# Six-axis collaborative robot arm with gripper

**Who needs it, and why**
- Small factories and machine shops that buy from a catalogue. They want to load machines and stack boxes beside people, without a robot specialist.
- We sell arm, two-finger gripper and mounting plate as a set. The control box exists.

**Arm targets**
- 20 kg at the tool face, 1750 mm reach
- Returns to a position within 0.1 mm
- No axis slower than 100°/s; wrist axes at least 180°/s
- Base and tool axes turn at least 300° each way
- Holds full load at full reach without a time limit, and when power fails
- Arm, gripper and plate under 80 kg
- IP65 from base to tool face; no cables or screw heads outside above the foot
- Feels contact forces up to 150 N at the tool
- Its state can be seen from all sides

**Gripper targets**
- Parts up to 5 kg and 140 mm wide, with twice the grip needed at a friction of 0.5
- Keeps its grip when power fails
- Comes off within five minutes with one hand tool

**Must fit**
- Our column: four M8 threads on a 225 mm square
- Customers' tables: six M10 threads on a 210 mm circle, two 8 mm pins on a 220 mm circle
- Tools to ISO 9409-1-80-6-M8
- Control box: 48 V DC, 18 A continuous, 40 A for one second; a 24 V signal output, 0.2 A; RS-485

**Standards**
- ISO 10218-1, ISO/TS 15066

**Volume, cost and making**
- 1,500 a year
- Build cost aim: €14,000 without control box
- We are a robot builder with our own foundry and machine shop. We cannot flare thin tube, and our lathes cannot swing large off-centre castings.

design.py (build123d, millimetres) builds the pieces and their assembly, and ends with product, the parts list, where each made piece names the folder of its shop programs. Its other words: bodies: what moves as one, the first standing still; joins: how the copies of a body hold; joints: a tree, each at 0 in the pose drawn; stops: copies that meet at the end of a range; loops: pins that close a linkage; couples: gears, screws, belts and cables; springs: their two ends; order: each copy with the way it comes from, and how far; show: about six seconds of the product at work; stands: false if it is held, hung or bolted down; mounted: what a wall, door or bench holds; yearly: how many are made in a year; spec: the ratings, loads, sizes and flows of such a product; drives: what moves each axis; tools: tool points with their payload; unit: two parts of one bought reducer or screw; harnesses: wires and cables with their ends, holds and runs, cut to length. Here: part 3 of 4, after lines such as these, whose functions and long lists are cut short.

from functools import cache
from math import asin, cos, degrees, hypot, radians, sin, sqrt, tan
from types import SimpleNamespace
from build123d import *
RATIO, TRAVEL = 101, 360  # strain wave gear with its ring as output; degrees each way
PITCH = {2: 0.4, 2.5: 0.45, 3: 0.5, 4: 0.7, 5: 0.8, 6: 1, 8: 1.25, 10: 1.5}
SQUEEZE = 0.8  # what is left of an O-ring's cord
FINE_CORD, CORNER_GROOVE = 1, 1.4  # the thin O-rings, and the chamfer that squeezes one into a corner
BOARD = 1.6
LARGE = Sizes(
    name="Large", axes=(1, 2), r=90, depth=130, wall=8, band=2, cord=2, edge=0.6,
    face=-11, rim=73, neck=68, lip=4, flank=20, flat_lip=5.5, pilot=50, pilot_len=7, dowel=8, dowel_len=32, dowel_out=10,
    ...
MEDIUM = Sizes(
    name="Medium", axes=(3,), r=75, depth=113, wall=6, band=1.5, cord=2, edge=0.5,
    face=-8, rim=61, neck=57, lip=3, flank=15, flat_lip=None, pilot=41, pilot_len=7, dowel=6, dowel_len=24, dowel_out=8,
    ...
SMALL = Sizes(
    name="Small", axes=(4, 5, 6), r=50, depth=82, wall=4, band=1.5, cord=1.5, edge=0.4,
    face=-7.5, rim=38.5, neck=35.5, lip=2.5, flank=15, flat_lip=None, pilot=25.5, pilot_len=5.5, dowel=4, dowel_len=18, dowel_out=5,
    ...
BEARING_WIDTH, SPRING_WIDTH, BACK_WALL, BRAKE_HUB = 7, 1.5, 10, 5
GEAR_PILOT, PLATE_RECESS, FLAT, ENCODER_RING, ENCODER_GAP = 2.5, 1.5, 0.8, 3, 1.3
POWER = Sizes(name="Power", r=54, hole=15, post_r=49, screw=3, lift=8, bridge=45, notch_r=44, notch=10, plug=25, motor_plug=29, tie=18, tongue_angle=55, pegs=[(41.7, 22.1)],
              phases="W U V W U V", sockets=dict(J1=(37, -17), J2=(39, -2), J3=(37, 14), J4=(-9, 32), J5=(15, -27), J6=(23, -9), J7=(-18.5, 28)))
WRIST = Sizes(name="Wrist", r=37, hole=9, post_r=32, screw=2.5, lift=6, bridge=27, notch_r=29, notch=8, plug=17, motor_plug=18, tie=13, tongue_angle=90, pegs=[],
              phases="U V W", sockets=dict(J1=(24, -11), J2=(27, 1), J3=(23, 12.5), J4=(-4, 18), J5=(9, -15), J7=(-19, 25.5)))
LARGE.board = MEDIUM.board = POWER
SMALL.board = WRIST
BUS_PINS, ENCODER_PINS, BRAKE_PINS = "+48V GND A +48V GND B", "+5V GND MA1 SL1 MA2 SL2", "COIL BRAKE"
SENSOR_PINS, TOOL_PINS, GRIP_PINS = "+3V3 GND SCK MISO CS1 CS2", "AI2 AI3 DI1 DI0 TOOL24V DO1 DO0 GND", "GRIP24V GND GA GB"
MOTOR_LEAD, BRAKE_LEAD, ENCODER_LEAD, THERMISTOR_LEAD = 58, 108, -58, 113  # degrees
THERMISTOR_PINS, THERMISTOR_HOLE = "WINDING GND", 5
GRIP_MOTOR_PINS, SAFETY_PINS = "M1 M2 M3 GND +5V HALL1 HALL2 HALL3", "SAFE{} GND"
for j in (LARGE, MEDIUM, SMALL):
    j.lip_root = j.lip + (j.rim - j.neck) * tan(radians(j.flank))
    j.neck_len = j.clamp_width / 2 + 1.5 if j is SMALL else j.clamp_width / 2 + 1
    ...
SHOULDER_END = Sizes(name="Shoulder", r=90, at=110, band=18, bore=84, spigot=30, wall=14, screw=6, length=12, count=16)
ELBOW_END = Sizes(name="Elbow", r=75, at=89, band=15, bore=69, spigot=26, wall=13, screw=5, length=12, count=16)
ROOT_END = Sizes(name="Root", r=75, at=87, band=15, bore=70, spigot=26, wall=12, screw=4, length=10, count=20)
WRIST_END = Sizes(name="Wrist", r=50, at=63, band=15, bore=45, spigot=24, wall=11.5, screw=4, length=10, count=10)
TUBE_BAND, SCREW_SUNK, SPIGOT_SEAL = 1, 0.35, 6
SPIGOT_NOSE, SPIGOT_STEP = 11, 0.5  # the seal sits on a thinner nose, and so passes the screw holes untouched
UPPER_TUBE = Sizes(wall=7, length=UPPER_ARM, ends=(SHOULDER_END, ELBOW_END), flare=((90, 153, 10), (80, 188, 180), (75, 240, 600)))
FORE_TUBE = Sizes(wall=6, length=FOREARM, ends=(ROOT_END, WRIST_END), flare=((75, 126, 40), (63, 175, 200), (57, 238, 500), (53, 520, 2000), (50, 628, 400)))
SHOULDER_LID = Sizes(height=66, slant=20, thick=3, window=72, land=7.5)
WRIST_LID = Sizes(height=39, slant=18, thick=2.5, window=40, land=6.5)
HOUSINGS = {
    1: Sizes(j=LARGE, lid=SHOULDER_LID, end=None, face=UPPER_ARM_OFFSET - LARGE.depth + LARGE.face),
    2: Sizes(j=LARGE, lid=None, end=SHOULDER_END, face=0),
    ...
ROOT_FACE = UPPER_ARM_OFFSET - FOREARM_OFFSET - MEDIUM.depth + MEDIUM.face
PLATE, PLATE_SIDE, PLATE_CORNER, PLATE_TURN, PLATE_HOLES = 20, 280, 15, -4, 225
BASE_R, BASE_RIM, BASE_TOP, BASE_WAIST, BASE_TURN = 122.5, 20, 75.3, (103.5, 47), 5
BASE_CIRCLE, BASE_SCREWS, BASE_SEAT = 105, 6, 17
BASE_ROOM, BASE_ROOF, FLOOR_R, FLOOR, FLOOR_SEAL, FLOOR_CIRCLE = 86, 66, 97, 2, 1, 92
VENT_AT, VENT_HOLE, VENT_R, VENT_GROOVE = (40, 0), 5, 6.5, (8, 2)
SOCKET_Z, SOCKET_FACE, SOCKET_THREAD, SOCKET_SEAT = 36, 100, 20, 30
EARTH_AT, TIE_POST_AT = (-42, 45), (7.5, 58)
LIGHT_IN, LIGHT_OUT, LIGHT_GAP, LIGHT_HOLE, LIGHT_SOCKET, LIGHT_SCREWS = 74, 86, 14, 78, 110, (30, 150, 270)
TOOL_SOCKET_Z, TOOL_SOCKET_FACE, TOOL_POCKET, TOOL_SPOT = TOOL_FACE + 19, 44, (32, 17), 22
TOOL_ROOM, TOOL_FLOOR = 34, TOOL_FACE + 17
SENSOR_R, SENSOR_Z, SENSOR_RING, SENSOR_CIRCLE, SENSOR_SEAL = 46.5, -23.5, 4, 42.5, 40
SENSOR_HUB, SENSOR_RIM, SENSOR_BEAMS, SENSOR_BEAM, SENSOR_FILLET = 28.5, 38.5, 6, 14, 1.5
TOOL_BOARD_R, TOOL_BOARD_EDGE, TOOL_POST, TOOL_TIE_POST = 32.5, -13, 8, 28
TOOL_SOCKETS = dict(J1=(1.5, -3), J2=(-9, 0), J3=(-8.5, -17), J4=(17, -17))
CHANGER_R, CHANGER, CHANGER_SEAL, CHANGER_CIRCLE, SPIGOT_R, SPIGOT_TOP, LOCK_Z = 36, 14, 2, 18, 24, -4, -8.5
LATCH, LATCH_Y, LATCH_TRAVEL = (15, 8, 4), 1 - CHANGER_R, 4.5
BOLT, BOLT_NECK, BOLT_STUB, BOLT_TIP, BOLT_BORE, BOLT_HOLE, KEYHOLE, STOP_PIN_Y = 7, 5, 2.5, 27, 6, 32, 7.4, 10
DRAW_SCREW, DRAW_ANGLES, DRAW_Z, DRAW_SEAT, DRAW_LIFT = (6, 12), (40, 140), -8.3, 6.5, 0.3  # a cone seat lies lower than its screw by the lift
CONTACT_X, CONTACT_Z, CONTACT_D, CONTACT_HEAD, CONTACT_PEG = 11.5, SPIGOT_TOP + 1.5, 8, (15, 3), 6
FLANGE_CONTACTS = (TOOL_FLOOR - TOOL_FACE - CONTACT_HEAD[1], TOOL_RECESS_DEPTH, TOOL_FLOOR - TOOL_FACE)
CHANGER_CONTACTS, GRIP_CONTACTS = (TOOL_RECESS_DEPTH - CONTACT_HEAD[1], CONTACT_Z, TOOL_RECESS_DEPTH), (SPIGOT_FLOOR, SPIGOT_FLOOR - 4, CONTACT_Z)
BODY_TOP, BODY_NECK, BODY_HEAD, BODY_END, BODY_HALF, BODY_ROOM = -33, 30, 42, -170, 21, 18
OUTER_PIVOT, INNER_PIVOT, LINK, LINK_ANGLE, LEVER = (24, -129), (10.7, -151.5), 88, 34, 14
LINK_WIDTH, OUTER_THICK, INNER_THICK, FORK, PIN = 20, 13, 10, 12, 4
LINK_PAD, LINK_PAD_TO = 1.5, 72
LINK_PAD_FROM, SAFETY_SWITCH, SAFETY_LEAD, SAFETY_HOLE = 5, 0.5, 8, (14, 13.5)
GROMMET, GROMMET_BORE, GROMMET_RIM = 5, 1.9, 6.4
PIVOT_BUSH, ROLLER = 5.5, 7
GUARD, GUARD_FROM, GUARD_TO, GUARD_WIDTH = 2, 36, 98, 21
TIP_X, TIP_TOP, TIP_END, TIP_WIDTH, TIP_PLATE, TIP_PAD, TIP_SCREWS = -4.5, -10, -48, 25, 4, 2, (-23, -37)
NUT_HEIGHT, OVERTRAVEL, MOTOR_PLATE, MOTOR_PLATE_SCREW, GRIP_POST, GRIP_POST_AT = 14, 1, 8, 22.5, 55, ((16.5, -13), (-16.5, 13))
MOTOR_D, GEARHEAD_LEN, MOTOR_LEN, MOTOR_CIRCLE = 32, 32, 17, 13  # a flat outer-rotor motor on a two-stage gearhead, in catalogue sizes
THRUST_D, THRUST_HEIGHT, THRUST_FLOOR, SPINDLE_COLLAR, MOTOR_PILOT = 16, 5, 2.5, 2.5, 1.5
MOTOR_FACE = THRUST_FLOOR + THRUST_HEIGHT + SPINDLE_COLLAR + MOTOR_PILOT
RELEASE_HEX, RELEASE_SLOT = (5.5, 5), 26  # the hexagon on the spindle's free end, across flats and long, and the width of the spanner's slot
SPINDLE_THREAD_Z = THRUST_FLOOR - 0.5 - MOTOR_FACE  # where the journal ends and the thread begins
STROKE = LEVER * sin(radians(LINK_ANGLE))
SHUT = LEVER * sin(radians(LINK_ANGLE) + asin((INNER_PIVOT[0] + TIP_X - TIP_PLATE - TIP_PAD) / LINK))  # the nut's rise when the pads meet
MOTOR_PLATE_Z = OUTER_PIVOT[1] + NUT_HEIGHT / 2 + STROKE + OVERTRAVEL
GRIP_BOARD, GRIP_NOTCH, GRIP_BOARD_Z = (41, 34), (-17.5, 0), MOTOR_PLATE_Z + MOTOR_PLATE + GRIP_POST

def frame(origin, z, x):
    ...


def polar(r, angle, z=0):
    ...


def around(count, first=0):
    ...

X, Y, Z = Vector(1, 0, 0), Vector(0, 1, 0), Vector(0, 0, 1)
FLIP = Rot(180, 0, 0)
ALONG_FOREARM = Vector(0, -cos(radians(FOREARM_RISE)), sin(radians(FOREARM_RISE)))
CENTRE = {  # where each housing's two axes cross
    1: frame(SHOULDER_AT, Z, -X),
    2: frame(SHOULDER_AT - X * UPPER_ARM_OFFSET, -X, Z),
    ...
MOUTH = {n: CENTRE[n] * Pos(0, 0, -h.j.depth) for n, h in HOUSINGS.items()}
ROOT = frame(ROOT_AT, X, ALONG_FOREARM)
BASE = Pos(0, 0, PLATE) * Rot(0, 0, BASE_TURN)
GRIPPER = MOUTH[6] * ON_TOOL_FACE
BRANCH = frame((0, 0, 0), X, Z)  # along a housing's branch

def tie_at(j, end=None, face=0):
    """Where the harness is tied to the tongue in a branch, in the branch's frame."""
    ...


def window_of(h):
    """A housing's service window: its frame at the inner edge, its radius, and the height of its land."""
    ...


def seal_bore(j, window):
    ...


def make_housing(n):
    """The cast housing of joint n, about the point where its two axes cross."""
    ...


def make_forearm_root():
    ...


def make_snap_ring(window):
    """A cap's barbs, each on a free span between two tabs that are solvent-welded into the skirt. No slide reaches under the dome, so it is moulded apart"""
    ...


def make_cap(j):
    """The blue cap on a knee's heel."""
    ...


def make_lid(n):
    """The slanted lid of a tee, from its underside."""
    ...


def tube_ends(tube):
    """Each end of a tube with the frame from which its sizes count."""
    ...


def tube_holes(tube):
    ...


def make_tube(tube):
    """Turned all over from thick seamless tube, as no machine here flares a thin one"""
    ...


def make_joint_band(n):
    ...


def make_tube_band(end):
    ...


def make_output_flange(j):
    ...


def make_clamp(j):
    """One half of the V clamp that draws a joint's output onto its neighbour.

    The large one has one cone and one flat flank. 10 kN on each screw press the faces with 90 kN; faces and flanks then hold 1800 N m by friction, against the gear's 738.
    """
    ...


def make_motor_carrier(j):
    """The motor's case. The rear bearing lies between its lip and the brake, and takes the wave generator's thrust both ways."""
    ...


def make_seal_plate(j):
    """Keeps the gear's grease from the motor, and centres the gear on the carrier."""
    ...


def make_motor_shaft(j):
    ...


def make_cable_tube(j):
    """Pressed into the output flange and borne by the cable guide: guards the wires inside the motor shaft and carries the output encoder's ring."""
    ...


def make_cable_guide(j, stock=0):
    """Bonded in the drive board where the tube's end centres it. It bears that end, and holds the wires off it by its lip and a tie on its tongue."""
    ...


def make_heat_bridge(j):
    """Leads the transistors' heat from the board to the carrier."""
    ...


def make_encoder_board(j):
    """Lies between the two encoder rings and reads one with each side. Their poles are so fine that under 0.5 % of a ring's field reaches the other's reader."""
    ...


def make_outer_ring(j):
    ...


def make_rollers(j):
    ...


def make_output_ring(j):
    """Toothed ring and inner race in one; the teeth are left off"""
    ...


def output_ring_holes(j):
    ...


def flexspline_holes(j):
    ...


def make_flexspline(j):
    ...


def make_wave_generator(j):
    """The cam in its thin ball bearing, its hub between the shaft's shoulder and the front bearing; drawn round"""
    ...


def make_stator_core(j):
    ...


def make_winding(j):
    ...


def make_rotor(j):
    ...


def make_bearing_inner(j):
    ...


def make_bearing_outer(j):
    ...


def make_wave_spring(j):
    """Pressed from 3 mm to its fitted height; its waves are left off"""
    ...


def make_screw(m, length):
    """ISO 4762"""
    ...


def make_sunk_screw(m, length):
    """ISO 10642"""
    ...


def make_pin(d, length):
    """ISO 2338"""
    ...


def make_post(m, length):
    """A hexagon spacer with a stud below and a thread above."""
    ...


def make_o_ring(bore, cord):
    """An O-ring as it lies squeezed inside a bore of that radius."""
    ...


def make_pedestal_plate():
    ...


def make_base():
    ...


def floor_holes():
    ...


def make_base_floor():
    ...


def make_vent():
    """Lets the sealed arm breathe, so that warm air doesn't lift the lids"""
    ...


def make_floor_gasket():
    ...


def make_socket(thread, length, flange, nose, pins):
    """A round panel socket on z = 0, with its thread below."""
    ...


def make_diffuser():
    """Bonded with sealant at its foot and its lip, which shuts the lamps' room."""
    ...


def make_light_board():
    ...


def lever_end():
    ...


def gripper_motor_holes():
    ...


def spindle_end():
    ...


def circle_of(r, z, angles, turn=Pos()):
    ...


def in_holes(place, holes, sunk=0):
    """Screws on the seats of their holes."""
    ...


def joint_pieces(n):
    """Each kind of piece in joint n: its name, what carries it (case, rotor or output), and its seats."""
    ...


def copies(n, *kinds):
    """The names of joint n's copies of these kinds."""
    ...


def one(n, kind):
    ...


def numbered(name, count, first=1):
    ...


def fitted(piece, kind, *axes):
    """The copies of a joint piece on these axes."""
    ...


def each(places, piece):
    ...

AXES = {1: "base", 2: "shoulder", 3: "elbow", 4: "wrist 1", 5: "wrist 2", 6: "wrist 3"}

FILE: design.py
NEIGHBOUR = {1: BASE, 2: CENTRE[1] * BRANCH, 3: ROOT, 4: CENTRE[5] * BRANCH, 5: CENTRE[6] * BRANCH, 6: MOUTH[6]}  # what each output is clocked to
OUTPUT = {n: frame(MOUTH[n].position, MOUTH[n].z_axis.direction, NEIGHBOUR[n].x_axis.direction) for n in AXES}
UPPER_TUBE.place, FORE_TUBE.place = CENTRE[2] * BRANCH, ROOT * BRANCH
for tube in (UPPER_TUBE, FORE_TUBE):
    for (end, place), holes in zip(tube_ends(tube), (tube_holes(tube)[:tube.ends[0].count], tube_holes(tube)[tube.ends[0].count:])):
        end.place, end.screws = tube.place * place * Pos(0, 0, end.at), in_holes(tube.place, holes, SCREW_SUNK)
        end.seal = end.place * Pos(0, 0, end.spigot - SPIGOT_SEAL)
FLOOR_PLACE = BASE * Pos(0, 0, 0.5 + FLOOR_SEAL * (1 - SQUEEZE))
SOCKET_PLACE = BASE * frame((0, SOCKET_FACE, SOCKET_Z), Y, X)
TOOL, TOOL_BOARD = MOUTH[6], MOUTH[6] * Pos(0, 0, TOOL_FLOOR + TOOL_POST)
TOOL_SOCKET_PLACE = TOOL * frame((-TOOL_SOCKET_FACE, 0, TOOL_SOCKET_Z), -X, Y)
LATCH_PLACE, BOLT_PLACE = GRIPPER * frame((0, LATCH_Y, LOCK_Z), -Y, X), GRIPPER * frame((0, 0, LOCK_Z), Y, X)
SPRING_PLACE = BOLT_PLACE * Pos(0, 0, BOLT_TIP - BOLT_BORE)
SIDES = [GRIPPER * Rot(0, 0, a) for a in around(2)]
OUTER_LINKS, INNER_LINKS = ([side * Pos(x, 0, z) * Rot(0, -LINK_ANGLE, 0) for side in SIDES] for x, z in (OUTER_PIVOT, INNER_PIVOT))
FINGERS = [link * Pos(0, 0, -LINK) * Rot(0, LINK_ANGLE, 0) for link in INNER_LINKS]
TIPS = [finger * frame((TIP_X, 0, 0), -X, -Y) for finger in FINGERS]
LEVER_ENDS = [link * Pos(lever_end()[0], 0, lever_end()[1]) for link in OUTER_LINKS]
LINK_ENDS = [link * Pos(0, 0, -LINK) for link in OUTER_LINKS + INNER_LINKS]
GUARDS = [link * frame((0.5 - GUARD_WIDTH / 2, side * LINK_WIDTH / 2, -(GUARD_FROM + GUARD_TO) / 2), Y * side, X) for link in OUTER_LINKS for side in (1, -1)]
GRIP_DRIVE = GRIPPER * Pos(0, 0, MOTOR_PLATE_Z)
GRIP_MOTOR = GRIP_DRIVE * Pos(0, 0, MOTOR_FACE)
GRIP_POSTS = [GRIP_DRIVE * Pos(*at, MOTOR_PLATE) for at in GRIP_POST_AT]
STRIPS = [link * frame((-INNER_THICK / 2, 0, -(LINK_PAD_FROM + LINK_PAD_TO) / 2), -X, Z) for link in INNER_LINKS]
GROMMETS = [side * Pos(*SAFETY_HOLE, MOTOR_PLATE_Z) for side in SIDES]
DRAW_SCREWS = [GRIPPER * frame(polar(SPIGOT_R - DRAW_SEAT / 2 + DRAW_LIFT, a, DRAW_Z), polar(1, a), Z) for a in DRAW_ANGLES]


def across(places, length):
    """Pins that lie along y, centred on their places."""
    return each([place * frame((0, -length / 2, 0), Y, X) for place in places], make_pin(PIN, length))


# ---------------------------------------------------------------- wiring

CUT = {  # free lengths from end to hold to end
    "Large motor": [132], "Medium motor": [125], "Small motor": [85], "Large brake": [77], "Medium brake": [67], "Small brake": [59], "Power encoders": [35], "Wrist encoders": [30],
    "Large thermistor": [88], "Medium thermistor": [75], "Small thermistor": [58],
    "Base bus": [26, 303, 64], "Base branches": [100, 105], "Shoulder bus": [128, 227, 66], "Upper arm bus": [87, 800, 77], "Forearm bus": [52, 192, 178, 710, 60],
    "Wrist bus": [46, 140, 90], "Tool bus": [43, 140, 14],
    "Tool socket": [50], "Changer": [60], "Force sensor": [73], "Gripper supply": [79], "Gripper motor": [30], "Safety switch": [60, 56]}


def way(place, direction):
    return (place * Pos(direction)).position - place.position


def led(place, *points):
    return [(place * Pos(p)).position for p in points]


def plug(board, ref, **more):
    return {"board": board, "ref": ref, **more}


def wire_end(copy, by, place, at, out, row, pitch):
    return {"on": copy, "by": by, "at": led(place, at)[0], "out": way(place, out), "row": way(place, row), "pitch": pitch}


def tie(copy, place, at, along=Z):
    return {"tie": copy, "at": led(place, at)[0], "along": way(place, along)}


def arch(start, end, z):
    """Points of a half circle that rises from the height z over two places."""
    a, b = Vector(*tuple(start)[:2], z), Vector(*tuple(end)[:2], z)
    return [a + (b - a) * (1 - cos(radians(t))) / 2 + Z * (b - a).length / 2 * sin(radians(t)) for t in (45, 90, 135)]


def pin_to_pin(nets, size, amps):
    colours = ("red", "black", "white", "blue", "yellow", "green", "grey", "brown")
    return [[net, f"a.{k}", f"b.{k}", f"{size} {colour}", amps] for k, (net, colour) in enumerate(zip(nets.split(), colours), 1)]


def bus_wires(b):
    """48 V on two wires a pole, 18 A to the large joints and 10 A to the wrists, and RS-485 on a twisted pair."""
    size, amps = ("AWG18", 9) if b is POWER else ("AWG22", 5)
    kinds = {"+48V": (f"{size} PTFE flex red", amps), "GND": (f"{size} PTFE flex black", amps), "A": ("AWG24 PTFE flex twisted pair white", 0.1), "B": ("AWG24 PTFE flex twisted pair blue", 0.1)}
    return [[net, f"a.{k}", f"b.{k}", *kinds[net]] for k, net in enumerate(BUS_PINS.split(), 1)]


def harness(name, after, a, b, via, wires, holds=None, cut=None):
    """A harness from end a to end b; via lists its holds and the points between them. It is sleeved from its ties on the castings, but lies loose through a joint."""
    via = ["a", *via, "b"]
    stops = [k for k, step in enumerate(via) if isinstance(step, str)]
    runs = [[via[k], length, *via[k + 1:end + 1]] for k, end, length in zip(stops, stops[1:], CUT[cut or name])]
    runs = [{"via": run, "cover": "braid"} if holds and {run[0], run[-1]}.isdisjoint(("guide", "post")) else run for run in runs]
    return {"name": name, "after": after, "ends": {"a": a, "b": b}, "holds": holds or {}, "runs": runs, "wires": wires}

def drive_harnesses(n):
    j, b, place, name = HOUSINGS[n].j, HOUSINGS[n].j.board, MOUTH[n], AXES[n].capitalize()
    board, after, top = one(n, "drive board"), one(n, "bridge screw"), j.board_top
    motor, brake, encoder, sensor = polar(j.lead_r, MOTOR_LEAD), polar(j.brake + 5, BRAKE_LEAD), polar(b.notch_r, ENCODER_LEAD), polar(j.lead_r, THERMISTOR_LEAD)
    coil_end, shared = Z * (j.stack_z + j.stack + j.coil), b.phases.count("U")
    leads = wire_end(one(n, "winding"), "lead", place, motor + coil_end, Z, polar(1, MOTOR_LEAD + 90), j.lead_pitch)
    if shared > 1:  # two leads and two contacts share each phase; the six leave the winding in a ring
        leads["pins"] = {str(k): led(place, motor + coil_end + polar(j.lead_pitch, a))[0] for k, a in enumerate(around(3 * shared), 1)}
    return [
        harness(f"{name} motor", after, leads, plug(board, "J3", fitted_in_place=True), led(place, motor + Z * j.back_end, motor + Z * top, *arch(motor, b.sockets["J3"], top + b.motor_plug)),
                pin_to_pin(b.phases, f"{j.motor_wire} PTFE flex", j.lift_amps / shared), cut=f"{j.name} motor"),
        harness(f"{name} thermistor", after, wire_end(one(n, "winding"), "lead", place, sensor + coil_end, Z, polar(1, THERMISTOR_LEAD), 0.7), plug(board, "J7"),
                led(place, sensor + Z * j.back_end, polar(j.lead_r, THERMISTOR_LEAD - 1.5, top), *arch(sensor, b.sockets["J7"], top + 7)), pin_to_pin(THERMISTOR_PINS, "AWG30 PTFE", 0.01), cut=f"{j.name} thermistor"),
        harness(f"{name} brake", after, wire_end(one(n, "brake"), "lead", place, polar(j.brake, BRAKE_LEAD, j.back_end + j.magnet / 2), polar(1, BRAKE_LEAD), polar(1, BRAKE_LEAD + 90), 1),
                plug(board, "J4"), led(place, brake + Z * j.brake_end, brake + Z * top, *arch(brake, b.sockets["J4"], top + 10)), pin_to_pin(BRAKE_PINS, "AWG26 PTFE", 0.3), cut=f"{j.name} brake"),
        harness(f"{name} encoders", after, plug(one(n, "encoder board"), "J1", after=one(n, "encoder board")), plug(board, "J5"), led(place, encoder + Z * top, *arch(encoder, b.sockets["J5"], top + 7)),
                pin_to_pin(ENCODER_PINS, "AWG30 PTFE", 0.05), cut=f"{b.name} encoders")]


def guide_tie(j):
    """Where the bus is tied to the cable guide's tongue."""
    return polar(0.45 * j.tube_bore - 1, j.board.tongue_angle, j.tie_z)


def down_the_tube(n, ref):
    """From a plug of joint n's board over its cable guide and through its cable tube."""
    j = HOUSINGS[n].j
    return [*led(MOUTH[n], *arch(j.board.sockets[ref], guide_tie(j), j.tie_z + 2)), "guide", *led(MOUTH[n], Z * j.gear_end, Z * j.tube_z)]


def to_the_branch(n, ref):
    """From a plug of joint n's board over the board's edge toward the tie in its branch."""
    h, j, b = HOUSINGS[n], HOUSINGS[n].j, HOUSINGS[n].j.board
    top, tied = j.board_top - j.depth, tie_at(j, h.end, h.face)
    beside = Vector((b.r + tied.Z) / 2 - 2, 0, 0)
    return led(CENTRE[n], *arch(b.sockets[ref], beside, top + b.plug)[:2 if h.end else 3], *([] if h.end else [beside + Z * top]))


def slack(tube, turns=2):
    """Lies as a loose coil in a tube, and lets the next housing stand 120 mm off while the harness is tied and plugged in it."""
    first, last = tube.ends
    start, length, steps = first.at + 50, tube.length - first.at - last.at - 100, 6 * turns
    return led(tube.place, *(polar(34, 60 * k, start + length * k / steps) for k in range(steps + 1)))


def bus_harnesses():
    """Each is tied in its castings while these are open, threaded as the joint is closed, then tied to the guide and plugged through the window and the open branch."""
    bar = lambda n: tie(one(n, "housing"), CENTRE[n] * BRANCH, tie_at(HOUSINGS[n].j, HOUSINGS[n].end, HOUSINGS[n].face))
    bus = lambda n, ref: plug(one(n, "drive board"), ref, keyed="in and out are wired alike")
    clamped = lambda n: {"after": copies(n, "clamp screw")[1]}
    guide = lambda n: tie(one(n, "cable guide"), MOUTH[n], guide_tie(HOUSINGS[n].j)) | clamped(n)
    root = {"neck": tie("Forearm root-1", ROOT * FLIP, tie_at(MEDIUM, face=ROOT_FACE)), "root": tie("Forearm root-1", ROOT * BRANCH, tie_at(MEDIUM, ROOT_END))}
    elbow_off, wrist_off = {"after": "Elbow tube seal-1"}, {"after": "Wrist tube seal-1"}
    socket = wire_end("Arm socket-1", "solder", SOCKET_PLACE, -16 * Z, -Z, X, 1.8)
    foot = harness("Base bus", copies(1, "clamp screw")[1], socket, bus(1, "J1"), ["post", *led(BASE, (0, 12, SOCKET_Z + 12)), *down_the_tube(1, "J1")[::-1]], bus_wires(POWER),
                   {"post": tie("Tie post-1", BASE, (0, TIE_POST_AT[1], SOCKET_Z), Y), "guide": guide(1)})
    earth, light = CUT["Base branches"]
    foot["ends"] |= {"earth": wire_end("Earth screw-1", "ring M4", BASE, (*EARTH_AT, BASE_ROOF), -Y, -Z, 0), "light": plug("Light board-1", "J1", after="Light board-1")}
    foot["runs"] += [["post", earth, *led(BASE, (-10, 25, 42), (-35, 12, 58)), "earth"],
                     ["post", light, *led(BASE, (-5, 44, 46), (-3, 66, 54), (0, LIGHT_HOLE, BASE_ROOF), (0, LIGHT_HOLE, BASE_TOP), (-8, 79, BASE_TOP + 5)), "light"]]
    foot["wires"] += [["PE", "a.7", "earth.1", "AWG16 PTFE green-yellow"], ["LIGHT", "a.8", "light.1", "AWG28 PTFE orange", 0.1], ["RETURN", "a.9", "light.2", "AWG28 PTFE grey", 0.1]]
    fused = [[net.replace("+48V", "WRIST48V>+48V"), *wire] for net, *wire in bus_wires(WRIST)]
    return [
        foot,
        harness("Shoulder bus", "@foot", bus(1, "J2"), bus(2, "J1") | clamped(2), [*to_the_branch(1, "J2"), "neck", *down_the_tube(2, "J1")[::-1]], bus_wires(POWER), {"neck": bar(1), "guide": guide(2)}),
        harness("Upper arm bus", "Shoulder tube seal-1", bus(2, "J2"), bus(3, "J1") | elbow_off, [*to_the_branch(2, "J2"), "low", *slack(UPPER_TUBE), "high", *to_the_branch(3, "J1")[::-1]],
                bus_wires(POWER), {"low": bar(2), "high": bar(3) | elbow_off}),
        harness("Forearm bus", "Root tube seal-1", bus(3, "J6") | clamped(3), bus(4, "J1") | wrist_off,
                [*down_the_tube(3, "J6"), "neck", *led(ROOT, (18, 0, 5)), "root", *slack(FORE_TUBE), "wrist", *to_the_branch(4, "J1")[::-1]], fused, {"guide": guide(3), **root, "wrist": bar(4) | wrist_off}),
        *(harness(f"{AXES[n].capitalize()} bus", one(n + 1, "gear screw"), bus(n, "J2") | clamped(n), bus(n + 1, "J1"), [*down_the_tube(n, "J2"), "neck", *to_the_branch(n + 1, "J1")[::-1]],
                  bus_wires(WRIST), {"guide": guide(n), "neck": bar(n + 1)}, "Wrist bus") for n in (4, 5)),
        harness("Tool bus", "Sensor screw-1", bus(6, "J2") | clamped(6), plug("Tool board-1", "J1", after="Tool board-1"), [*down_the_tube(6, "J2"), "post"], bus_wires(WRIST),
                {"guide": guide(6), "post": tie("Tool tie post-1", TOOL_BOARD, (0, 0.5, BOARD + TOOL_TIE_POST - 2))})]


def tool_harnesses():
    top, under, tool = TOOL_FLOOR + TOOL_POST + BOARD + 8, TOOL_FLOOR + 4, lambda ref: plug("Tool board-1", ref)
    contacts = lambda copy, z, out: wire_end(copy, "lead", GRIPPER, (CONTACT_X, 0, z), out, X, 1)
    supply, notch_at = pin_to_pin(GRIP_PINS, "AWG26 PTFE", 1), Vector(*GRIP_NOTCH, GRIP_BOARD_Z)
    return [
        harness("Tool socket", "Tool board screw-1", wire_end("Tool socket-1", "lead", TOOL_SOCKET_PLACE, -10 * Z, -Z, X, 1), tool("J2") | {"fitted_in_place": True},
                led(TOOL, (-25, 0, under + 3), *arch((-23, 0), TOOL_SOCKETS["J2"], top + 1)),
                [[*wire[:4], 2 if wire[0] in ("TOOL24V", "GND") else 0.6] for wire in pin_to_pin(TOOL_PINS, "AWG24 PTFE", 2)]),
        harness("Changer", "Tool board screw-1", contacts("Flange contact block-1", FLANGE_CONTACTS[2], Z), tool("J3"),
                led(TOOL, (-4, -13, under), (-16, -17, under + 1), *arch((-20, -17), TOOL_SOCKETS["J3"], top)), supply),
        harness("Force sensor", "Tool board screw-1", wire_end("Strain gauge foil-1", "lead", TOOL, polar(SENSOR_HUB - 1, 60, SENSOR_Z - 0.3), -Z, polar(1, 150), 0.7), tool("J4"),
                led(TOOL, *(polar(27, a, top + 6) for a in (42, 15, -10, -32))), pin_to_pin(SENSOR_PINS, "AWG30 PTFE", 0.05)),
        harness("Gripper supply", "@gripper works", contacts("Contact block-1", GRIP_CONTACTS[1], -Z), plug("Gripper board-1", "J1"),
                led(GRIPPER * Pos(0, 0, BODY_TOP), (CONTACT_X, 0, 0), (CONTACT_X - 1, 5, -6.5), (4, 10, -7), (-4, 7, -7), (-5, -2, -7), (2, -7, -6.5), (10, -5, -5.5)), supply),
        harness("Gripper motor", "Gripper board screw-1", wire_end("Gripper motor-1", "lead", GRIP_MOTOR, (-MOTOR_D / 2, 0, GEARHEAD_LEN + MOTOR_LEN / 2), -X, Y, 0.87),
                plug("Gripper board-1", "J2"), led(GRIPPER * Pos(notch_at), (-3, 0, -7), (-1, 0, 0), (3, 0, 4.5)), pin_to_pin(GRIP_MOTOR_PINS, "AWG26 PTFE", 1.2))]


def safety_harnesses():
    """Each sleeved lead leaves its link along the pivot, swings in a pocket of the shell, and is held by a grommet in the motor plate."""
    out = []
    for k, (hand, side, link) in enumerate(zip(HANDS, SIDES, INNER_LINKS), 1):
        switch = wire_end(f"Safety switch-{k}", "lead", link, (-(INNER_THICK + SAFETY_SWITCH) / 2, (LINK_WIDTH - 1) / 2, -SAFETY_LEAD), Y, Z, 0.7)
        run = [*led(side, (13, 14.5, -161), (18.5, 15.5, -157), (20, 15, -149), (15, 14, -138)), "plate"]
        grommet = {"by": f"Lead grommet-{k}", "at": led(GROMMETS[k - 1], Z * MOTOR_PLATE / 2)[0], "along": Z}
        out.append(harness(f"{hand.capitalize()} safety switch", f"@{hand} finger", switch, plug("Gripper board-1", f"J{k + 2}", keyed="both inputs act alike", fitted_in_place=True), run,
                           pin_to_pin(SAFETY_PINS.format(k), "AWG30 PTFE flex", 0.01), {"plate": grommet}, "Safety switch"))
    return out


def harnesses():
    return [h for n in AXES for h in drive_harnesses(n)] + bus_harnesses() + tool_harnesses() + safety_harnesses()


# ---------------------------------------------------------------- parts list

GREY, BLUE, BRIGHT, GRIP_GREY, RUBBER = "#8f9092 paint", "#82b1d6 plastic", "aluminium", "#a9a39c paint", "black rubber"
CAST, WROUGHT, STRONG = "aluminium A356", "aluminium 6061-T6", "aluminium 7075-T6"  # the castings are heat-treated to T6, which has no step of its own


def made(name, material, finish, **more):
    return {name: {"folder": name.lower().replace(" ", "_"), "material": material, "finish": finish, **more}}


def unit(what, grams, finish="steel", material="steel", **more):
    return {"bought": what, "grams": grams, "finish": finish, "material": material, **more}


def screw(m, length, standard="ISO4762"):
    """Every screw and spacer goes in with medium thread-locking compound; the clamps' screws get a wicking grade after their last tightening"""
    return {"bought": f"{standard} M{m:g}x{length:g}"}


def o_ring(bore, cord):
    return unit(f"O-ring {int(2 * bore - 2.5 * cord)} x {cord:g} NBR 70", round(bore * cord ** 2 / 160, 1), RUBBER, "rubber NBR")


def lip_seal(shaft, outer, width):
    return unit(f"rotary shaft lip seal {shaft:g} x {outer:g} x {width:g} NBR", round(outer * width / 45), RUBBER, "rubber NBR")


def thread(male, d, z0, z1, pitch=0):
    return {"male": male, "d": d, "pitch": pitch or PITCH[d], "from": [0, 0, z0], "to": [0, 0, z1]}


def threads_in(holes):
    return [{"male": False, "d": h.d, "pitch": h.pitch, "from": h.at, "to": h.at + h.along * h.depth} for h in holes if h.pitch]


def post(m, length):
    return unit(f"hexagon spacer M{m:g} x {length:g}, male and female", round(m * m * length / 45, 1), "brass", "brass", threads=[thread(True, m, 0, -2 * m), thread(False, m, length, length - 2 * m)])


def joint_list(n):
    h, j, b = HOUSINGS[n], HOUSINGS[n].j, HOUSINGS[n].j.board
    g, name = j.grams, lambda kind: joint_pieces(n)[kind][0]
    gear = f"strain wave reducer, hat type with crossed roller bearing, size {j.gear}, ratio 100, {j.rated} N m rated, {j.peak} N m peak"
    motor = f"frameless servo motor {2 * j.stator:g} x {j.stack}, 48 V, {j.motor_amps} A and {j.motor_nm[0]} N m rated, {j.motor_nm[1]} N m peak, with a thermistor in its winding"
    brake = f"spring-applied holding brake, {2 * j.brake:g} mm, 48 V, {j.brake_nm} N m"
    bearing = f"deep groove ball bearing 618{j.shaft // 5:02d}-2RS, {j.shaft} x {j.bearing} x {BEARING_WIDTH}"
    encoder = f"absolute encoder ring on a steel carrier, nonius tracks of {j.pole_pairs} and {j.pole_pairs - 1} pole pairs, {2 * j.encoder:g}"
    own = {"housing": (CAST, GREY), "cover": ("PC-ABS", "#8f9092 plastic" if h.lid else BLUE), "snap ring": ("PC-ABS", BLUE), "cable guide": ("PA6", "white plastic"), "band": ("rubber EPDM", RUBBER),
           "output flange": (STRONG, BRIGHT), "clamp": (STRONG, BRIGHT), "motor carrier": (WROUGHT, BRIGHT), "seal plate": (WROUGHT, BRIGHT), "motor shaft": ("alloy steel 42CrMo4", "steel"),
           "cable tube": (WROUGHT, BRIGHT), "heat bridge": ("aluminium 6063-T6", BRIGHT), "thermal pad": ("silicone", "#d9a0a8 plastic"),
           "encoder board": ("FR4", "green plastic"), "drive board": ("FR4", "green plastic")}
    bought = {
        "outer ring": unit(gear, g["outer"]), "roller set": unit(gear, g["rollers"]), "output ring": unit(gear, g["ring"], threads=threads_in(output_ring_holes(j))),
        "flexspline": unit(gear, g["flex"], threads=threads_in(flexspline_holes(j))), "wave generator": unit(gear, g["wave"]),
        "stator": unit(motor, g["core"]), "winding": unit(motor, g["winding"], "copper", "copper"), "rotor": unit(motor, g["rotor"], "blackened steel"),
        "brake": unit(brake, g["brake"], "blackened steel"), "brake disc": unit(brake, g["disc"]),
        "bearing inner ring": unit(bearing, round(0.4 * g["bearing"])), **dict.fromkeys(("front bearing", "rear bearing"), unit(bearing, round(0.6 * g["bearing"]))),
        "wave spring": unit(f"bearing preload wave spring for a {j.bearing} mm bore, free height 3", 2, material="spring steel"),
        "circlip": unit(f"snap ring SW {j.shaft} for shafts", round(j.shaft / 14, 1), "blackened steel", "spring steel", flexible=True),
        "motor encoder ring": unit(f"{encoder} x {j.shaft - 3} x {ENCODER_RING}", g["encoder"] - 1, "blackened steel"),
        "output encoder ring": unit(f"{encoder} x {2 * j.tube_seat:g} x {ENCODER_RING}", g["encoder"] + 1, "blackened steel"),
        "output seal": lip_seal(2 * j.ring_r, 2 * (j.ring_r + j.seal), j.seal), "shaft seal": lip_seal(j.shaft + 5, j.shaft_seal, j.seal_width),
        "flange seal": o_ring(j.pilot, j.cord), "carrier seal": o_ring(j.collar, j.cord), "cover seal": o_ring(seal_bore(j, window_of(h)[1]), j.cord),
        "hub seal": o_ring(j.pitch_r + 2, FINE_CORD), "brim seal": o_ring(j.ring_r + 2, FINE_CORD),
        "dowel": {"bought": f"ISO2338 {j.dowel}x{j.dowel_len}"}, "gear screw": screw(j.gear_screw, j.gear_len), "output screw": screw(j.out_screw, j.out_len),
        "clamp screw": screw(j.clamp_screw, j.clamp_len), "carrier screw": screw(j.tie_screw, j.tie_len), "brake screw": screw(j.brake_screw, j.brake_len),
        "bridge screw": screw(b.screw, j.bridge_len), "board screw": screw(b.screw, 2 * b.screw), "encoder post": post(b.screw, j.post), "board post": post(b.screw, b.lift)}
    return {**{k: v for kind, how in own.items() for k, v in made(name(kind), *how).items()}, **{name(kind): piece for kind, piece in bought.items()}}


def parts_list():
    spindle_drive = f"flat brushless gear motor {MOTOR_D} x {GEARHEAD_LEN + MOTOR_LEN}, 24 V 20 W, 38 mN m, 24:1 planetary, with Hall sensors and collared M8 lead screw that ends in a {RELEASE_HEX[0]} mm hexagon"
    thrust_bearing = f"thrust ball bearing F8-16M, 8 x {THRUST_D} x {THRUST_HEIGHT}, 3.9 kN"
    pieces = {
        **made("Pedestal plate", WROUGHT, "#5f7c7e paint"), **made("Base", CAST, "#c4c3c2 paint"), **made("Base floor", "aluminium 5052-H32", BRIGHT),
        **made("Floor gasket", "rubber EPDM", RUBBER), **made("Light board", "FR4", "white plastic"), **made("Light ring", "PC", "#10f0f0 plastic"),
        **made("Forearm root", CAST, GREY), **made("Upper arm tube", WROUGHT, BRIGHT), **made("Forearm tube", WROUGHT, BRIGHT),
        **made("Force sensor body", STRONG, BRIGHT), **made("Tool flange", WROUGHT, BRIGHT), **made("Tool board", "FR4", "green plastic"),
        **made("Tool changer", WROUGHT, BRIGHT), **made("Changer seal", "foam", "#2f9cc4 plastic"), **made("Lock plate", WROUGHT, BRIGHT),
        **made("Gripper yoke", WROUGHT, GRIP_GREY), **made("Front shell", WROUGHT, GRIP_GREY), **made("Back shell", WROUGHT, GRIP_GREY),
        **made("Motor plate", WROUGHT, BRIGHT), **made("Drive nut", "phosphor bronze", "bronze"), **made("Gripper board", "FR4", "green plastic"),
        **made("Outer link", WROUGHT, BRIGHT), **made("Inner link", WROUGHT, BRIGHT), **made("Finger", WROUGHT, BRIGHT), **made("Link guard", "ABS", "black plastic"),
        **made("Link pad", "rubber NBR", RUBBER), **made("Fingertip", WROUGHT, "black paint"), **made("Finger pad", "rubber NBR", RUBBER),
        **made("Lock bolt", "stainless steel 420", "steel"), **made("Lock spring", "spring steel", "steel"), **made("Lever roller", "bearing steel 100Cr6", "steel"),
        **made("Wire collar", "foam", RUBBER), **made("Ear cover", "ABS", "#a9a39c plastic"), **made("Changer spigot", "alloy steel 42CrMo4", "nickel steel"),
        "Spigot screw": screw(5, 12, "ISO10642"), "Lead grommet": unit(f"push-in rubber sleeve grommet for a {GROMMET} mm hole and a 2 mm lead", 0.2, RUBBER, "rubber NBR"),
        "Draw screw": unit("set screw with cone point and locking patch, ISO 4027 M{} x {}".format(*DRAW_SCREW), 1.6, threads=[thread(True, DRAW_SCREW[0], DRAW_SCREW[1], DRAW_SCREW[0] / 2)]),
        "Safety switch": unit(f"self-adhesive membrane switch strip {LINK_PAD_TO - LINK_PAD_FROM} x {LINK_WIDTH - 1}, closes at 10 N, with 8k2 end resistor and leads", 1, "black plastic", "PET"),
        "Vent": unit(f"self-adhesive polyester membrane vent {2 * VENT_R:g} mm, IP67", 0.1, "white plastic", "PET"), "Sensor seal": o_ring(SENSOR_SEAL + 0.5, FINE_CORD),
        "Locating pin": {"bought": "ISO2338 8x20"}, "Base screw": screw(10, 35), "Floor screw": screw(3, 8, "ISO10642"), "Earth screw": screw(4, 8), "Tie post": post(4, 35), "Light board screw": screw(2.5, 6),
        "Arm socket": unit("M23 panel socket, 9 poles, 63 V 20 A, IP67", 55, "chrome", "brass", threads=[thread(True, SOCKET_THREAD, 0, -16, 1.5)]),
        "Tool socket": unit("M8 panel socket, 8 poles, 30 V 2 A, IP67", 6, "black plastic", "PA6", threads=[thread(True, 8, 0, -10, 1)]),
        "Strain gauge foil": unit("six-axis ring of silicon strain gauges with digital bridge amplifiers, 400 N, 100 N m", 1, "copper", "polyimide"),
        "Sensor potting": unit("two-part silicone potting compound, Shore A 20", 1, RUBBER, "silicone"),
        "Sensor screw": screw(3, 10), "Tool board post": post(2.5, TOOL_POST), "Tool tie post": post(2.5, TOOL_TIE_POST), "Tool board screw": screw(2.5, 5),
        "Flange contact block": unit("sealed block of flush contact pads with leads, 4 poles, 30 V 3 A, IP67", 2, "black plastic", "PA6"),
        "Changer contact block": unit("block of double-ended spring contacts, 4 poles, 30 V 3 A", 2, "black plastic", "PA6"),
        "Contact block": unit("block of contact pads with leads, 4 poles, 30 V 3 A", 2, "black plastic", "PA6"),
        "Thrust bearing seat": unit(thrust_bearing, 1.5), "Thrust bearing race": unit(thrust_bearing, 2.5),
        "Pivot bush": unit(f"PTFE-lined plain bush {PIN} x {PIVOT_BUSH} x 4, ISO 3547", 0.3, "bronze"),
        "Changer screw": screw(5, 10), "Stop pin": {"bought": f"ISO2338 {PIN}x16"}, "Yoke screw": screw(4, 12), "Shell screw": screw(3, 20), "Motor plate screw": screw(3, 10, "ISO10642"),
        "Gripper motor": unit(spindle_drive, 255, threads=threads_in(gripper_motor_holes())), "Gripper spindle": unit(spindle_drive, 15, threads=[thread(True, 8, SPINDLE_THREAD_Z, spindle_end() + RELEASE_HEX[1])]),
        "Gripper motor screw": screw(3, 12), "Gripper board post": post(3, GRIP_POST), "Gripper board screw": screw(3, 6), "Fingertip screw": screw(3, 10, "ISO10642"),
        "Outer pivot pin": {"bought": f"ISO2338 {PIN}x30"}, "Inner pivot pin": {"bought": f"ISO2338 {PIN}x40"}, "Link pin": {"bought": f"ISO2338 {PIN}x18"}}
    for end in UPPER_TUBE.ends + FORE_TUBE.ends:
        pieces |= {**made(f"{end.name} tube band", "rubber EPDM", RUBBER), f"{end.name} tube seal": o_ring(end.bore - SPIGOT_STEP, 2), f"{end.name} tube screw": screw(end.screw, end.length, "ISO10642")}
    for n in AXES:
        pieces |= joint_list(n)
    return pieces


# ---------------------------------------------------------------- bodies, joints and joins

LINKS = ["base", "shoulder link", "upper arm", "forearm", "wrist 1 link", "wrist 2 link", "tool link"]
HANDS = ("right", "left")
TURNS_ITSELF = (1, 2)  # these joints stand on their output, and their case turns


def carried(n, part):
    return copies(n, *(kind for kind, (_, by, _) in joint_pieces(n).items() if by == part))


def case_link(n):
    return LINKS[n if n in TURNS_ITSELF else n - 1]


def tube_fittings(tube):
    return [name for end in tube.ends for name in (f"{end.name} tube band-1", f"{end.name} tube seal-1", *numbered(f"{end.name} tube screw", end.count))]


def bodies():
    tool = {"Force sensor body": 1, "Strain gauge foil": 1, "Tool flange": 1, "Sensor screw": 12, "Tool socket": 1, "Tool board post": 4, "Tool tie post": 1, "Tool board": 1, "Tool board screw": 3,
            "Tool changer": 1, "Changer screw": 4, "Flange contact block": 1, "Changer contact block": 1, "Contact block": 1, "Changer seal": 1, "Lock spring": 1, "Stop pin": 1, "Gripper yoke": 1, "Yoke screw": 4,
            "Front shell": 1, "Back shell": 1, "Shell screw": 3, "Motor plate screw": 2, "Motor plate": 1, "Gripper motor": 1, "Gripper motor screw": 2,
            "Gripper board post": 2, "Gripper board": 1, "Gripper board screw": 2, "Outer pivot pin": 2, "Inner pivot pin": 2,
            "Sensor seal": 1, "Sensor potting": SENSOR_BEAMS, "Thrust bearing seat": 1, "Wire collar": 1, "Ear cover": 2, "Changer spigot": 1, "Spigot screw": 3, "Draw screw": 2, "Lead grommet": 2}
    out = {link: [] for link in LINKS}
    out["base"] += ["Pedestal plate-1", "Base-1"]
    out["upper arm"] += ["Upper arm tube-1", *tube_fittings(UPPER_TUBE)]
    out["forearm"] += ["Forearm root-1", "Forearm tube-1", *tube_fittings(FORE_TUBE)]
    out["tool link"] += [copy for name, count in tool.items() for copy in numbered(name, count)]
    for n in AXES:
        out[case_link(n)] += carried(n, "case")
        out[LINKS[n - 1 if n in TURNS_ITSELF else n]] += carried(n, "output")
        out[f"{AXES[n]} rotor"] = carried(n, "rotor")
    out |= {"lock bolt": ["Lock bolt-1", "Lock plate-1"], "spindle": ["Gripper spindle-1", "Thrust bearing race-1"], "nut": ["Drive nut-1"]}
    for k, hand in enumerate(HANDS, 1):
        out[f"{hand} outer link"] = [f"Outer link-{k}", f"Link pin-{k}", f"Link pin-{k + 2}", f"Lever roller-{k}", *numbered("Pivot bush", 2, 2 * k - 1), *numbered("Link guard", 2, 2 * k - 1)]
        out[f"{hand} inner link"] = [f"Inner link-{k}", f"Link pin-{k + 4}", f"Safety switch-{k}", f"Link pad-{k}"]
        out[f"{hand} finger"] = [f"Finger-{k}", f"Fingertip-{k}", f"Finger pad-{k}", *numbered("Fingertip screw", 2, 2 * k - 1)]
    return out


def hinge(name, on, moves, place, axis=Z, **more):
    return {"name": name, "type": "hinge", "on": on, "moves": moves, "at": place.position, "axis": way(place, axis), **more}


def joints():
    out = [hinge(AXES[n], LINKS[n - 1], LINKS[n], MOUTH[n] * Pos(0, 0, HOUSINGS[n].j.race_z), range=[-TRAVEL, TRAVEL]) for n in AXES]
    out += [hinge(f"{AXES[n]} rotor", case_link(n), f"{AXES[n]} rotor", MOUTH[n] * Pos(0, 0, HOUSINGS[n].j.rear_z + BEARING_WIDTH / 2)) for n in AXES]
    out += [{**hinge("changer button", "tool link", "lock bolt", BOLT_PLACE, range=[0, LATCH_TRAVEL]), "type": "slide"}]
    out += [{**hinge("grip", "tool link", "nut", GRIPPER * Pos(0, 0, OUTER_PIVOT[1]), range=[-STROKE, SHUT]), "type": "slide"}, hinge("spindle", "tool link", "spindle", GRIP_MOTOR)]
    for hand, outer, inner, end in zip(HANDS, OUTER_LINKS, INNER_LINKS, LINK_ENDS):
        out += [hinge(f"{hand} outer link", "tool link", f"{hand} outer link", outer, Y), hinge(f"{hand} inner link", "tool link", f"{hand} inner link", inner, Y),
                hinge(f"{hand} finger", f"{hand} outer link", f"{hand} finger", end, Y)]
    return out


def loops():
    return ([{"between": [f"{hand} finger", f"{hand} inner link"], "at": at.position, "axis": way(at, Y)} for hand, at in zip(HANDS, FINGERS)]
            + [{"between": ["nut", f"{hand} outer link"], "type": "slot", "at": at.position, "axis": way(at, Y), "along": way(GRIPPER, X)} for hand, at in zip(HANDS, LEVER_ENDS)])


def joins():
    """Round seats are glued with retaining compound. Dowels (m6 in H7), bushes and lip seals are pressed in, but drawn at their nominal size"""
    necks = {1: "Base-1", 2: one(1, "housing"), 3: "Forearm root-1", 4: one(5, "housing"), 5: one(6, "housing"), 6: "Force sensor body-1"}
    out = [["Light ring-1", "Base-1", "glue"], ["Strain gauge foil-1", "Force sensor body-1", "glue"], *([fill, "Force sensor body-1", "glue"] for fill in numbered("Sensor potting", SENSOR_BEAMS))]
    out += [["Flange contact block-1", "Tool flange-1", "glue"], ["Changer contact block-1", "Tool changer-1", "glue"], ["Contact block-1", "Changer spigot-1", "glue"]]
    out += [["Stop pin-1", "Tool changer-1", "press"], ["Lock plate-1", "Lock bolt-1", "glue"]]
    out += [[grommet, "Motor plate-1", "press"] for grommet in numbered("Lead grommet", 2)]
    out += [["Vent-1", "Base floor-1", "glue"], ["Wire collar-1", "Gripper yoke-1", "glue"], *([cover, "Gripper yoke-1", "glue"] for cover in numbered("Ear cover", 2))]
    out += [[f"{end.name} tube band-1", name, "glue"] for tube, name in ((UPPER_TUBE, "Upper arm tube-1"), (FORE_TUBE, "Forearm tube-1")) for end in tube.ends]
    for n in AXES:
        out += [[copy, one(n, seat), how] for kind, seat, how in (
            ("stator", "motor carrier", "glue"), ("rotor", "motor shaft", "glue"), ("bearing inner ring", "motor shaft", "press"), ("wave generator", "motor shaft", "glue"),
            ("brake disc", "motor shaft", "glue"), ("motor encoder ring", "motor shaft", "glue"), ("output encoder ring", "cable tube", "glue"), ("cable tube", "output flange", "press"),
            ("dowel", "output flange", "press"), ("output seal", "outer ring", "press"), ("shaft seal", "seal plate", "press"), ("cable guide", "drive board", "glue"),
            ("snap ring", "cover", "glue"), ("cover" if HOUSINGS[n].lid else "snap ring", "housing", "snap"),
            ("circlip", "motor shaft", "snap"), ("band", "clamp", "glue"), ("clamp", "output flange", "clamp")) for copy in copies(n, kind)]
        out += [[half, necks[n], "clamp"] for half in copies(n, "clamp")]
    for k in (1, 2):
        out += [[f"Locating pin-{k}", "Pedestal plate-1", "press"], [f"Outer pivot pin-{k}", "Front shell-1", "glue"], [f"Inner pivot pin-{k}", "Front shell-1", "glue"],
                [f"Link pin-{k}", f"Outer link-{k}", "glue"], [f"Link pin-{k + 2}", f"Outer link-{k}", "glue"], [f"Link pin-{k + 4}", f"Inner link-{k}", "glue"],
                [f"Safety switch-{k}", f"Inner link-{k}", "glue"], [f"Link pad-{k}", f"Safety switch-{k}", "glue"],
                [f"Finger pad-{k}", f"Fingertip-{k}", "glue"], *([guard, f"Outer link-{k}", "glue"] for guard in numbered("Link guard", 2, 2 * k - 1)),
                *([bush, f"Outer link-{k}", "press"] for bush in numbered("Pivot bush", 2, 2 * k - 1))]
    return out


# ---------------------------------------------------------------- order of assembly

def put(names, direction=None, travel=40):
    step = {"put": [names] if isinstance(names, str) else names}
    return step if direction is None else {**step, "from": direction, "travel": travel}


def stretched(name):
    """A shut rubber ring is stretched over its seat; "opened" is the nearest word"""
    return {"put": [name], "in_place": "opened"}


def group(name, *steps):
    return {"group": name, "steps": list(steps)}


def joint_steps(n):
    """Builds a drive as a cartridge, and screws it into its housing. Each bearing is pressed on by its inner ring, with the shaft's other end on an anvil."""
    back, name, far = way(MOUTH[n], Z), AXES[n], HOUSINGS[n].j.board_z + 40
    first = lambda kind: put(copies(n, kind))
    from_front = lambda *kinds: put(copies(n, *kinds), -back, far)
    from_back = lambda *kinds: put(copies(n, *kinds), back, far)
    front_bearing, rear_bearing = map(list, zip(copies(n, "front bearing", "rear bearing"), copies(n, "bearing inner ring")))
    return [
        group(f"{name} shaft", first("motor shaft"), from_back("rotor")),
        group(f"{name} seal", first("seal plate"), from_front("shaft seal")),
        group(f"{name} output", first("output flange"), from_back("cable tube"), from_back("wave spring"), from_front("dowel"), stretched(one(n, "flange seal")), from_back("hub seal")),
        group(f"{name} drive", first("motor carrier"), from_front("stator", "winding"), put(f"@{name} shaft", -back, far), put(rear_bearing, back, far), from_back("circlip"), put(f"@{name} seal", -back, far),
              from_front("brim seal"), from_front("outer ring", "roller set", "output ring", "flexspline", "wave generator"), from_back("carrier screw"), from_front("output seal"),
              put(front_bearing, -back, far), put(f"@{name} output", -back, far), from_front("output screw"), from_back("brake", "brake disc"),
              *map(from_back, ("brake screw", "motor encoder ring", "encoder post", "encoder board", "output encoder ring", "board post", "heat bridge", "thermal pad", "drive board")),
              from_back("board screw", "bridge screw"), from_back("cable guide"), stretched(one(n, "carrier seal"))),
        group(f"{name} joint", first("housing"), put(f"@{name} drive", -back, far), from_front("gear screw"))]


def clamp_steps(n):
    """The screws are tightened again once the arm has run in under load, before the bands go on."""
    side = way(OUTPUT[n], Y)
    return [put(copy, side * sign, 110) for kind in ("clamp", "clamp screw") for copy, sign in zip(copies(n, kind), (1, -1))]


def tube_screw_steps(end):
    return [put(name, way(seat, Z), 20) for name, seat in zip(numbered(f"{end.name} tube screw", end.count), end.screws)]


def tool_steps():
    front = way(LATCH_PLACE, Z)
    return [
        group("lock", put("Lock bolt-1"), put("Lock plate-1", front)),
        group("changer", put("Tool changer-1"), put("Changer contact block-1", Z), put("Lock spring-1", front, 80), put("@lock", front, 80), put("Stop pin-1", Z)),
        group("sensor", put("Force sensor body-1"), put("Strain gauge foil-1", -Z), {"put": numbered("Sensor potting", SENSOR_BEAMS), "in_place": "poured"}),
        group("tool", put("Tool flange-1"), put("Tool socket-1", way(TOOL, -X)), put("Flange contact block-1", Z, 60), put(numbered("Tool board post", 4), Z, 60), put("Tool board-1", Z, 60),
              put([*numbered("Tool board screw", 3), "Tool tie post-1"], Z, 60), put("Sensor seal-1", Z), put("@sensor", Z), put(numbered("Sensor screw", 12), Z))]

def gripper_steps():
    right, back, steps = way(GRIPPER, X), way(GRIPPER, Y), []
    for k, (hand, side, inner) in enumerate(zip(HANDS, SIDES, INNER_LINKS), 1):
        out, aside = way(side, X), way(side, Y)
        steps.append(group(f"{hand} lever", put(f"Outer link-{k}"), put(f"Pivot bush-{2 * k - 1}", aside), put(f"Pivot bush-{2 * k}", -aside), put(f"Lever roller-{k}", -out), put(f"Link pin-{k}", aside)))
        steps.append(group(f"{hand} finger", put(f"Finger-{k}"), put(f"Fingertip-{k}", -out), put(numbered("Fingertip screw", 2, 2 * k - 1), out), put(f"Finger pad-{k}", -out),
                           put(f"Inner link-{k}", way(inner, Z)), put(f"@{hand} lever", way(inner, Z)), put([f"Link pin-{k + more}" for more in (2, 4)], aside),
                           put(f"Safety switch-{k}", way(inner, -X)), put(f"Link pad-{k}", way(inner, -X)), put(f"Link guard-{2 * k - 1}", aside), put(f"Link guard-{2 * k}", -aside)))
    return steps + [
        group("gripper works", put("Motor plate-1"), put(numbered("Lead grommet", 2), -Z), put(["Thrust bearing seat-1", "Thrust bearing race-1"], Z), put(["Gripper motor-1", "Gripper spindle-1"], Z, 60),
              put(numbered("Gripper motor screw", 2), -Z), put("Drive nut-1", -Z),
              put(numbered("Gripper board post", 2), Z), put("Gripper board-1", Z), put(numbered("Gripper board screw", 2), Z), put("@right finger", right), put("@left finger", -right)),
        group("yoke", put("Gripper yoke-1"), put("Changer spigot-1", Z), put(numbered("Spigot screw", 3), Z), put("Contact block-1", Z), put("Changer seal-1", Z), put("Wire collar-1", -Z, 60)),
        group("gripper", put("Front shell-1"), put(numbered("Outer pivot pin", 2) + numbered("Inner pivot pin", 2), back, 50), put("@gripper works", back, 50), put("Back shell-1", back, 50),
              put(numbered("Shell screw", 3) + numbered("Motor plate screw", 2), back), put("@yoke", Z, 60), put(numbered("Yoke screw", 2), right), put(numbered("Yoke screw", 2, 3), -right),
              put("Ear cover-1", right), put("Ear cover-2", -right))]


def order():
    steps = [step for n in AXES for step in joint_steps(n)] + tool_steps() + gripper_steps()
    steps += [
        group("floor", put("Base floor-1"), put("Vent-1", Z)),
        group("foot", put("Base-1"), put("Arm socket-1", way(BASE, Y)), put(["Earth screw-1", "Tie post-1"], -Z, 90), put("Light board-1", Z), put(numbered("Light board screw", 3), Z), put("Light ring-1", Z),
              put("@base joint", Z), *clamp_steps(1), put("Floor gasket-1", -Z), put("@floor", -Z), put(numbered("Floor screw", 6), -Z)),
        put("Pedestal plate-1"), put(numbered("Locating pin", 2), Z), put("@foot", Z),
        *({"put": [name], "path": [Z * 50, way(BASE, polar(150, a))]} for name, a in zip(numbered("Base screw", BASE_SCREWS), around(BASE_SCREWS))),
        put("@shoulder joint", -X), *clamp_steps(2),
        stretched("Shoulder tube seal-1"), put("Upper arm tube-1", Z), *tube_screw_steps(SHOULDER_END),
        group("elbow", put("@elbow joint"), stretched("Elbow tube seal-1")), put("@elbow", Z), *tube_screw_steps(ELBOW_END),
        group("root", put("Forearm root-1"), stretched("Root tube seal-1")), put("@root", X), *clamp_steps(3),
        put("Forearm tube-1", ALONG_FOREARM), *tube_screw_steps(ROOT_END),
        group("wrist", put("@wrist 3 joint"), put("@tool", -Z), *clamp_steps(6), put("@wrist 2 joint", Y), *clamp_steps(5), put("@wrist 1 joint", X), *clamp_steps(4), stretched("Wrist tube seal-1")),
        put("@wrist", ALONG_FOREARM), *tube_screw_steps(WRIST_END)]
    for n in AXES:
        out = way(CENTRE[n] * window_of(HOUSINGS[n])[0], Z)
        cover = group(f"{AXES[n]} cover", put(one(n, "cover")), stretched(one(n, "cover seal")), *(put(barbed, -out) for barbed in copies(n, "snap ring")))
        steps += [cover, put(f"@{AXES[n]} cover", out, 70), stretched(one(n, "band"))]
    steps += [stretched(f"{end.name} tube band-1") for end in UPPER_TUBE.ends + FORE_TUBE.ends]
    pressed = dict.fromkeys(("Lock bolt-1", "Lock plate-1"), way(BOLT_PLACE, Z * LATCH_TRAVEL))
    return steps + [put("@changer", -Z), put(numbered("Changer screw", 4), -Z), put("@gripper", -Z) | {"aside": pressed},
                    *(put(name, way(seat, Z), 20) for name, seat in zip(numbered("Draw screw", 2), DRAW_SCREWS))]


def pose(seconds, base=0, shoulder=0, elbow=0, tilt=0, turn=0, grip=0):
    return {"move": {"base": base, "shoulder": shoulder, "elbow": elbow, "wrist 1": shoulder + elbow, "wrist 2": tilt, "wrist 3": turn, "grip": grip}, "seconds": seconds}


if __name__ == "__main__":
    assembly = Compound(children=[
        Rot(0, 0, PLATE_TURN) * make_pedestal_plate(),  # Pedestal plate-1
        *each([BASE * seat for seat in circle_of(BASE_CIRCLE + 5, -12, around(2, 30))], make_pin(8, 20)),  # Locating pin
        BASE * make_base(),  # Base-1
        *each([BASE * seat for seat in circle_of(BASE_CIRCLE, BASE_SEAT, around(BASE_SCREWS))], make_screw(10, 35)),  # Base screw
        BASE * Pos(0, 0, FLOOR + 0.5) * make_floor_gasket(),  # Floor gasket-1
        FLOOR_PLACE * make_base_floor(),  # Base floor-1
        FLOOR_PLACE * Pos(*VENT_AT, FLOOR) * make_vent(),  # Vent-1
        *each(in_holes(FLOOR_PLACE, floor_holes()), make_sunk_screw(3, 8)),  # Floor screw
        SOCKET_PLACE * make_socket(SOCKET_THREAD, 16, 27, 22, 9),  # Arm socket-1
        BASE * Pos(*EARTH_AT, BASE_ROOF - 0.8) * FLIP * make_screw(4, 8),  # Earth screw-1
        BASE * Pos(*TIE_POST_AT, BASE_ROOF) * FLIP * make_post(4, 35),  # Tie post-1
        BASE * Pos(0, 0, BASE_TOP + 1) * make_light_board(),  # Light board-1
        *each([BASE * seat for seat in circle_of((LIGHT_IN + LIGHT_OUT) / 2, BASE_TOP + 1 + BOARD, LIGHT_SCREWS)], make_screw(2.5, 6)),  # Light board screw
        BASE * Pos(0, 0, BASE_TOP) * make_diffuser(),  # Light ring-1
        *fitted(make_housing(1), "housing", 1),  # Base housing
        *fitted(make_housing(2), "housing", 2),  # Shoulder housing
        *fitted(make_housing(3), "housing", 3),  # Elbow housing
        *fitted(make_housing(4), "housing", 4),  # Wrist 1 housing
        *fitted(make_housing(5), "housing", 5),  # Wrist 2 housing
        *fitted(make_housing(6), "housing", 6),  # Wrist 3 housing
        *fitted(make_cap(LARGE), "cover", 2),  # Large cap
        *fitted(make_o_ring(seal_bore(LARGE, LARGE.window), LARGE.cord), "cover seal", 2),  # Large cap seal
        *fitted(make_snap_ring(LARGE.window), "snap ring", 2),  # Large snap ring
        *fitted(make_cap(MEDIUM), "cover", 3),  # Medium cap
        *fitted(make_o_ring(seal_bore(MEDIUM, MEDIUM.window), MEDIUM.cord), "cover seal", 3),  # Medium cap seal
        *fitted(make_snap_ring(MEDIUM.window), "snap ring", 3),  # Medium snap ring
        *fitted(make_cap(SMALL), "cover", 4, 5),  # Small cap
        *fitted(make_o_ring(seal_bore(SMALL, SMALL.window), SMALL.cord), "cover seal", 4, 5),  # Small cap seal
        *fitted(make_snap_ring(SMALL.window), "snap ring", 4, 5),  # Small snap ring
        *fitted(make_lid(1), "cover", 1),  # Large lid
        *fitted(make_o_ring(seal_bore(LARGE, SHOULDER_LID.window), LARGE.cord), "cover seal", 1),  # Large lid seal
        *fitted(make_lid(6), "cover", 6),  # Small lid
        *fitted(make_o_ring(seal_bore(SMALL, WRIST_LID.window), SMALL.cord), "cover seal", 6),  # Small lid seal
        *fitted(make_joint_band(1), "band", 1),  # Base band
        *fitted(make_joint_band(2), "band", 2),  # Large band
        *fitted(make_joint_band(3), "band", 3),  # Medium band
        *fitted(make_joint_band(4), "band", 4, 5, 6),  # Small band
        ROOT * make_forearm_root(),  # Forearm root-1
        UPPER_TUBE.place * make_tube(UPPER_TUBE),  # Upper arm tube-1
        FORE_TUBE.place * make_tube(FORE_TUBE),  # Forearm tube-1
        SHOULDER_END.place * make_tube_band(SHOULDER_END),  # Shoulder tube band-1
        SHOULDER_END.seal * make_o_ring(SHOULDER_END.bore - SPIGOT_STEP, 2),  # Shoulder tube seal-1
        *each(SHOULDER_END.screws, make_sunk_screw(SHOULDER_END.screw, SHOULDER_END.length)),  # Shoulder tube screw
        ELBOW_END.place * make_tube_band(ELBOW_END),  # Elbow tube band-1
        ELBOW_END.seal * make_o_ring(ELBOW_END.bore - SPIGOT_STEP, 2),  # Elbow tube seal-1
        *each(ELBOW_END.screws, make_sunk_screw(ELBOW_END.screw, ELBOW_END.length)),  # Elbow tube screw
        ROOT_END.place * make_tube_band(ROOT_END),  # Root tube band-1
        ROOT_END.seal * make_o_ring(ROOT_END.bore - SPIGOT_STEP, 2),  # Root tube seal-1
        *each(ROOT_END.screws, make_sunk_screw(ROOT_END.screw, ROOT_END.length)),  # Root tube screw
        WRIST_END.place * make_tube_band(WRIST_END),  # Wrist tube band-1
        WRIST_END.seal * make_o_ring(WRIST_END.bore - SPIGOT_STEP, 2),  # Wrist tube seal-1
        *each(WRIST_END.screws, make_sunk_screw(WRIST_END.screw, WRIST_END.length)),  # Wrist tube screw
        *fitted(make_output_flange(LARGE), "output flange", 1, 2),  # Large output flange
        *fitted(make_clamp(LARGE), "clamp", 1, 2),  # Large clamp
        *fitted(make_motor_carrier(LARGE), "motor carrier", 1, 2),  # Large motor carrier
        *fitted(make_seal_plate(LARGE), "seal plate", 1, 2),  # Large seal plate
        *fitted(make_motor_shaft(LARGE), "motor shaft", 1, 2),  # Large motor shaft
        *fitted(make_cable_tube(LARGE), "cable tube", 1, 2),  # Large cable tube
        *fitted(make_cable_guide(LARGE), "cable guide", 1, 2),  # Large cable guide
        *fitted(make_heat_bridge(LARGE), "heat bridge", 1, 2),  # Large heat bridge
        *fitted(make_encoder_board(LARGE), "encoder board", 1, 2),  # Large encoder board
        *fitted(make_outer_ring(LARGE), "outer ring", 1, 2),  # Large outer ring
        *fitted(make_rollers(LARGE), "roller set", 1, 2),  # Large roller set
        *fitted(make_output_ring(LARGE), "output ring", 1, 2),  # Large output ring
        *fitted(make_flexspline(LARGE), "flexspline", 1, 2),  # Large flexspline
        *fitted(make_wave_generator(LARGE), "wave generator", 1, 2),  # Large wave generator
        *fitted(make_stator_core(LARGE), "stator", 1, 2),  # Large stator
        *fitted(make_winding(LARGE), "winding", 1, 2),  # Large winding
        *fitted(make_rotor(LARGE), "rotor", 1, 2),  # Large rotor
        *fitted(make_bearing_inner(LARGE), "bearing inner ring", 1, 2),  # Large bearing inner ring
        *fitted(make_bearing_outer(LARGE), "front bearing", 1, 2),  # Large front bearing
        *fitted(make_bearing_outer(LARGE), "rear bearing", 1, 2),  # Large rear bearing
        *fitted(make_wave_spring(LARGE), "wave spring", 1, 2),  # Large wave spring
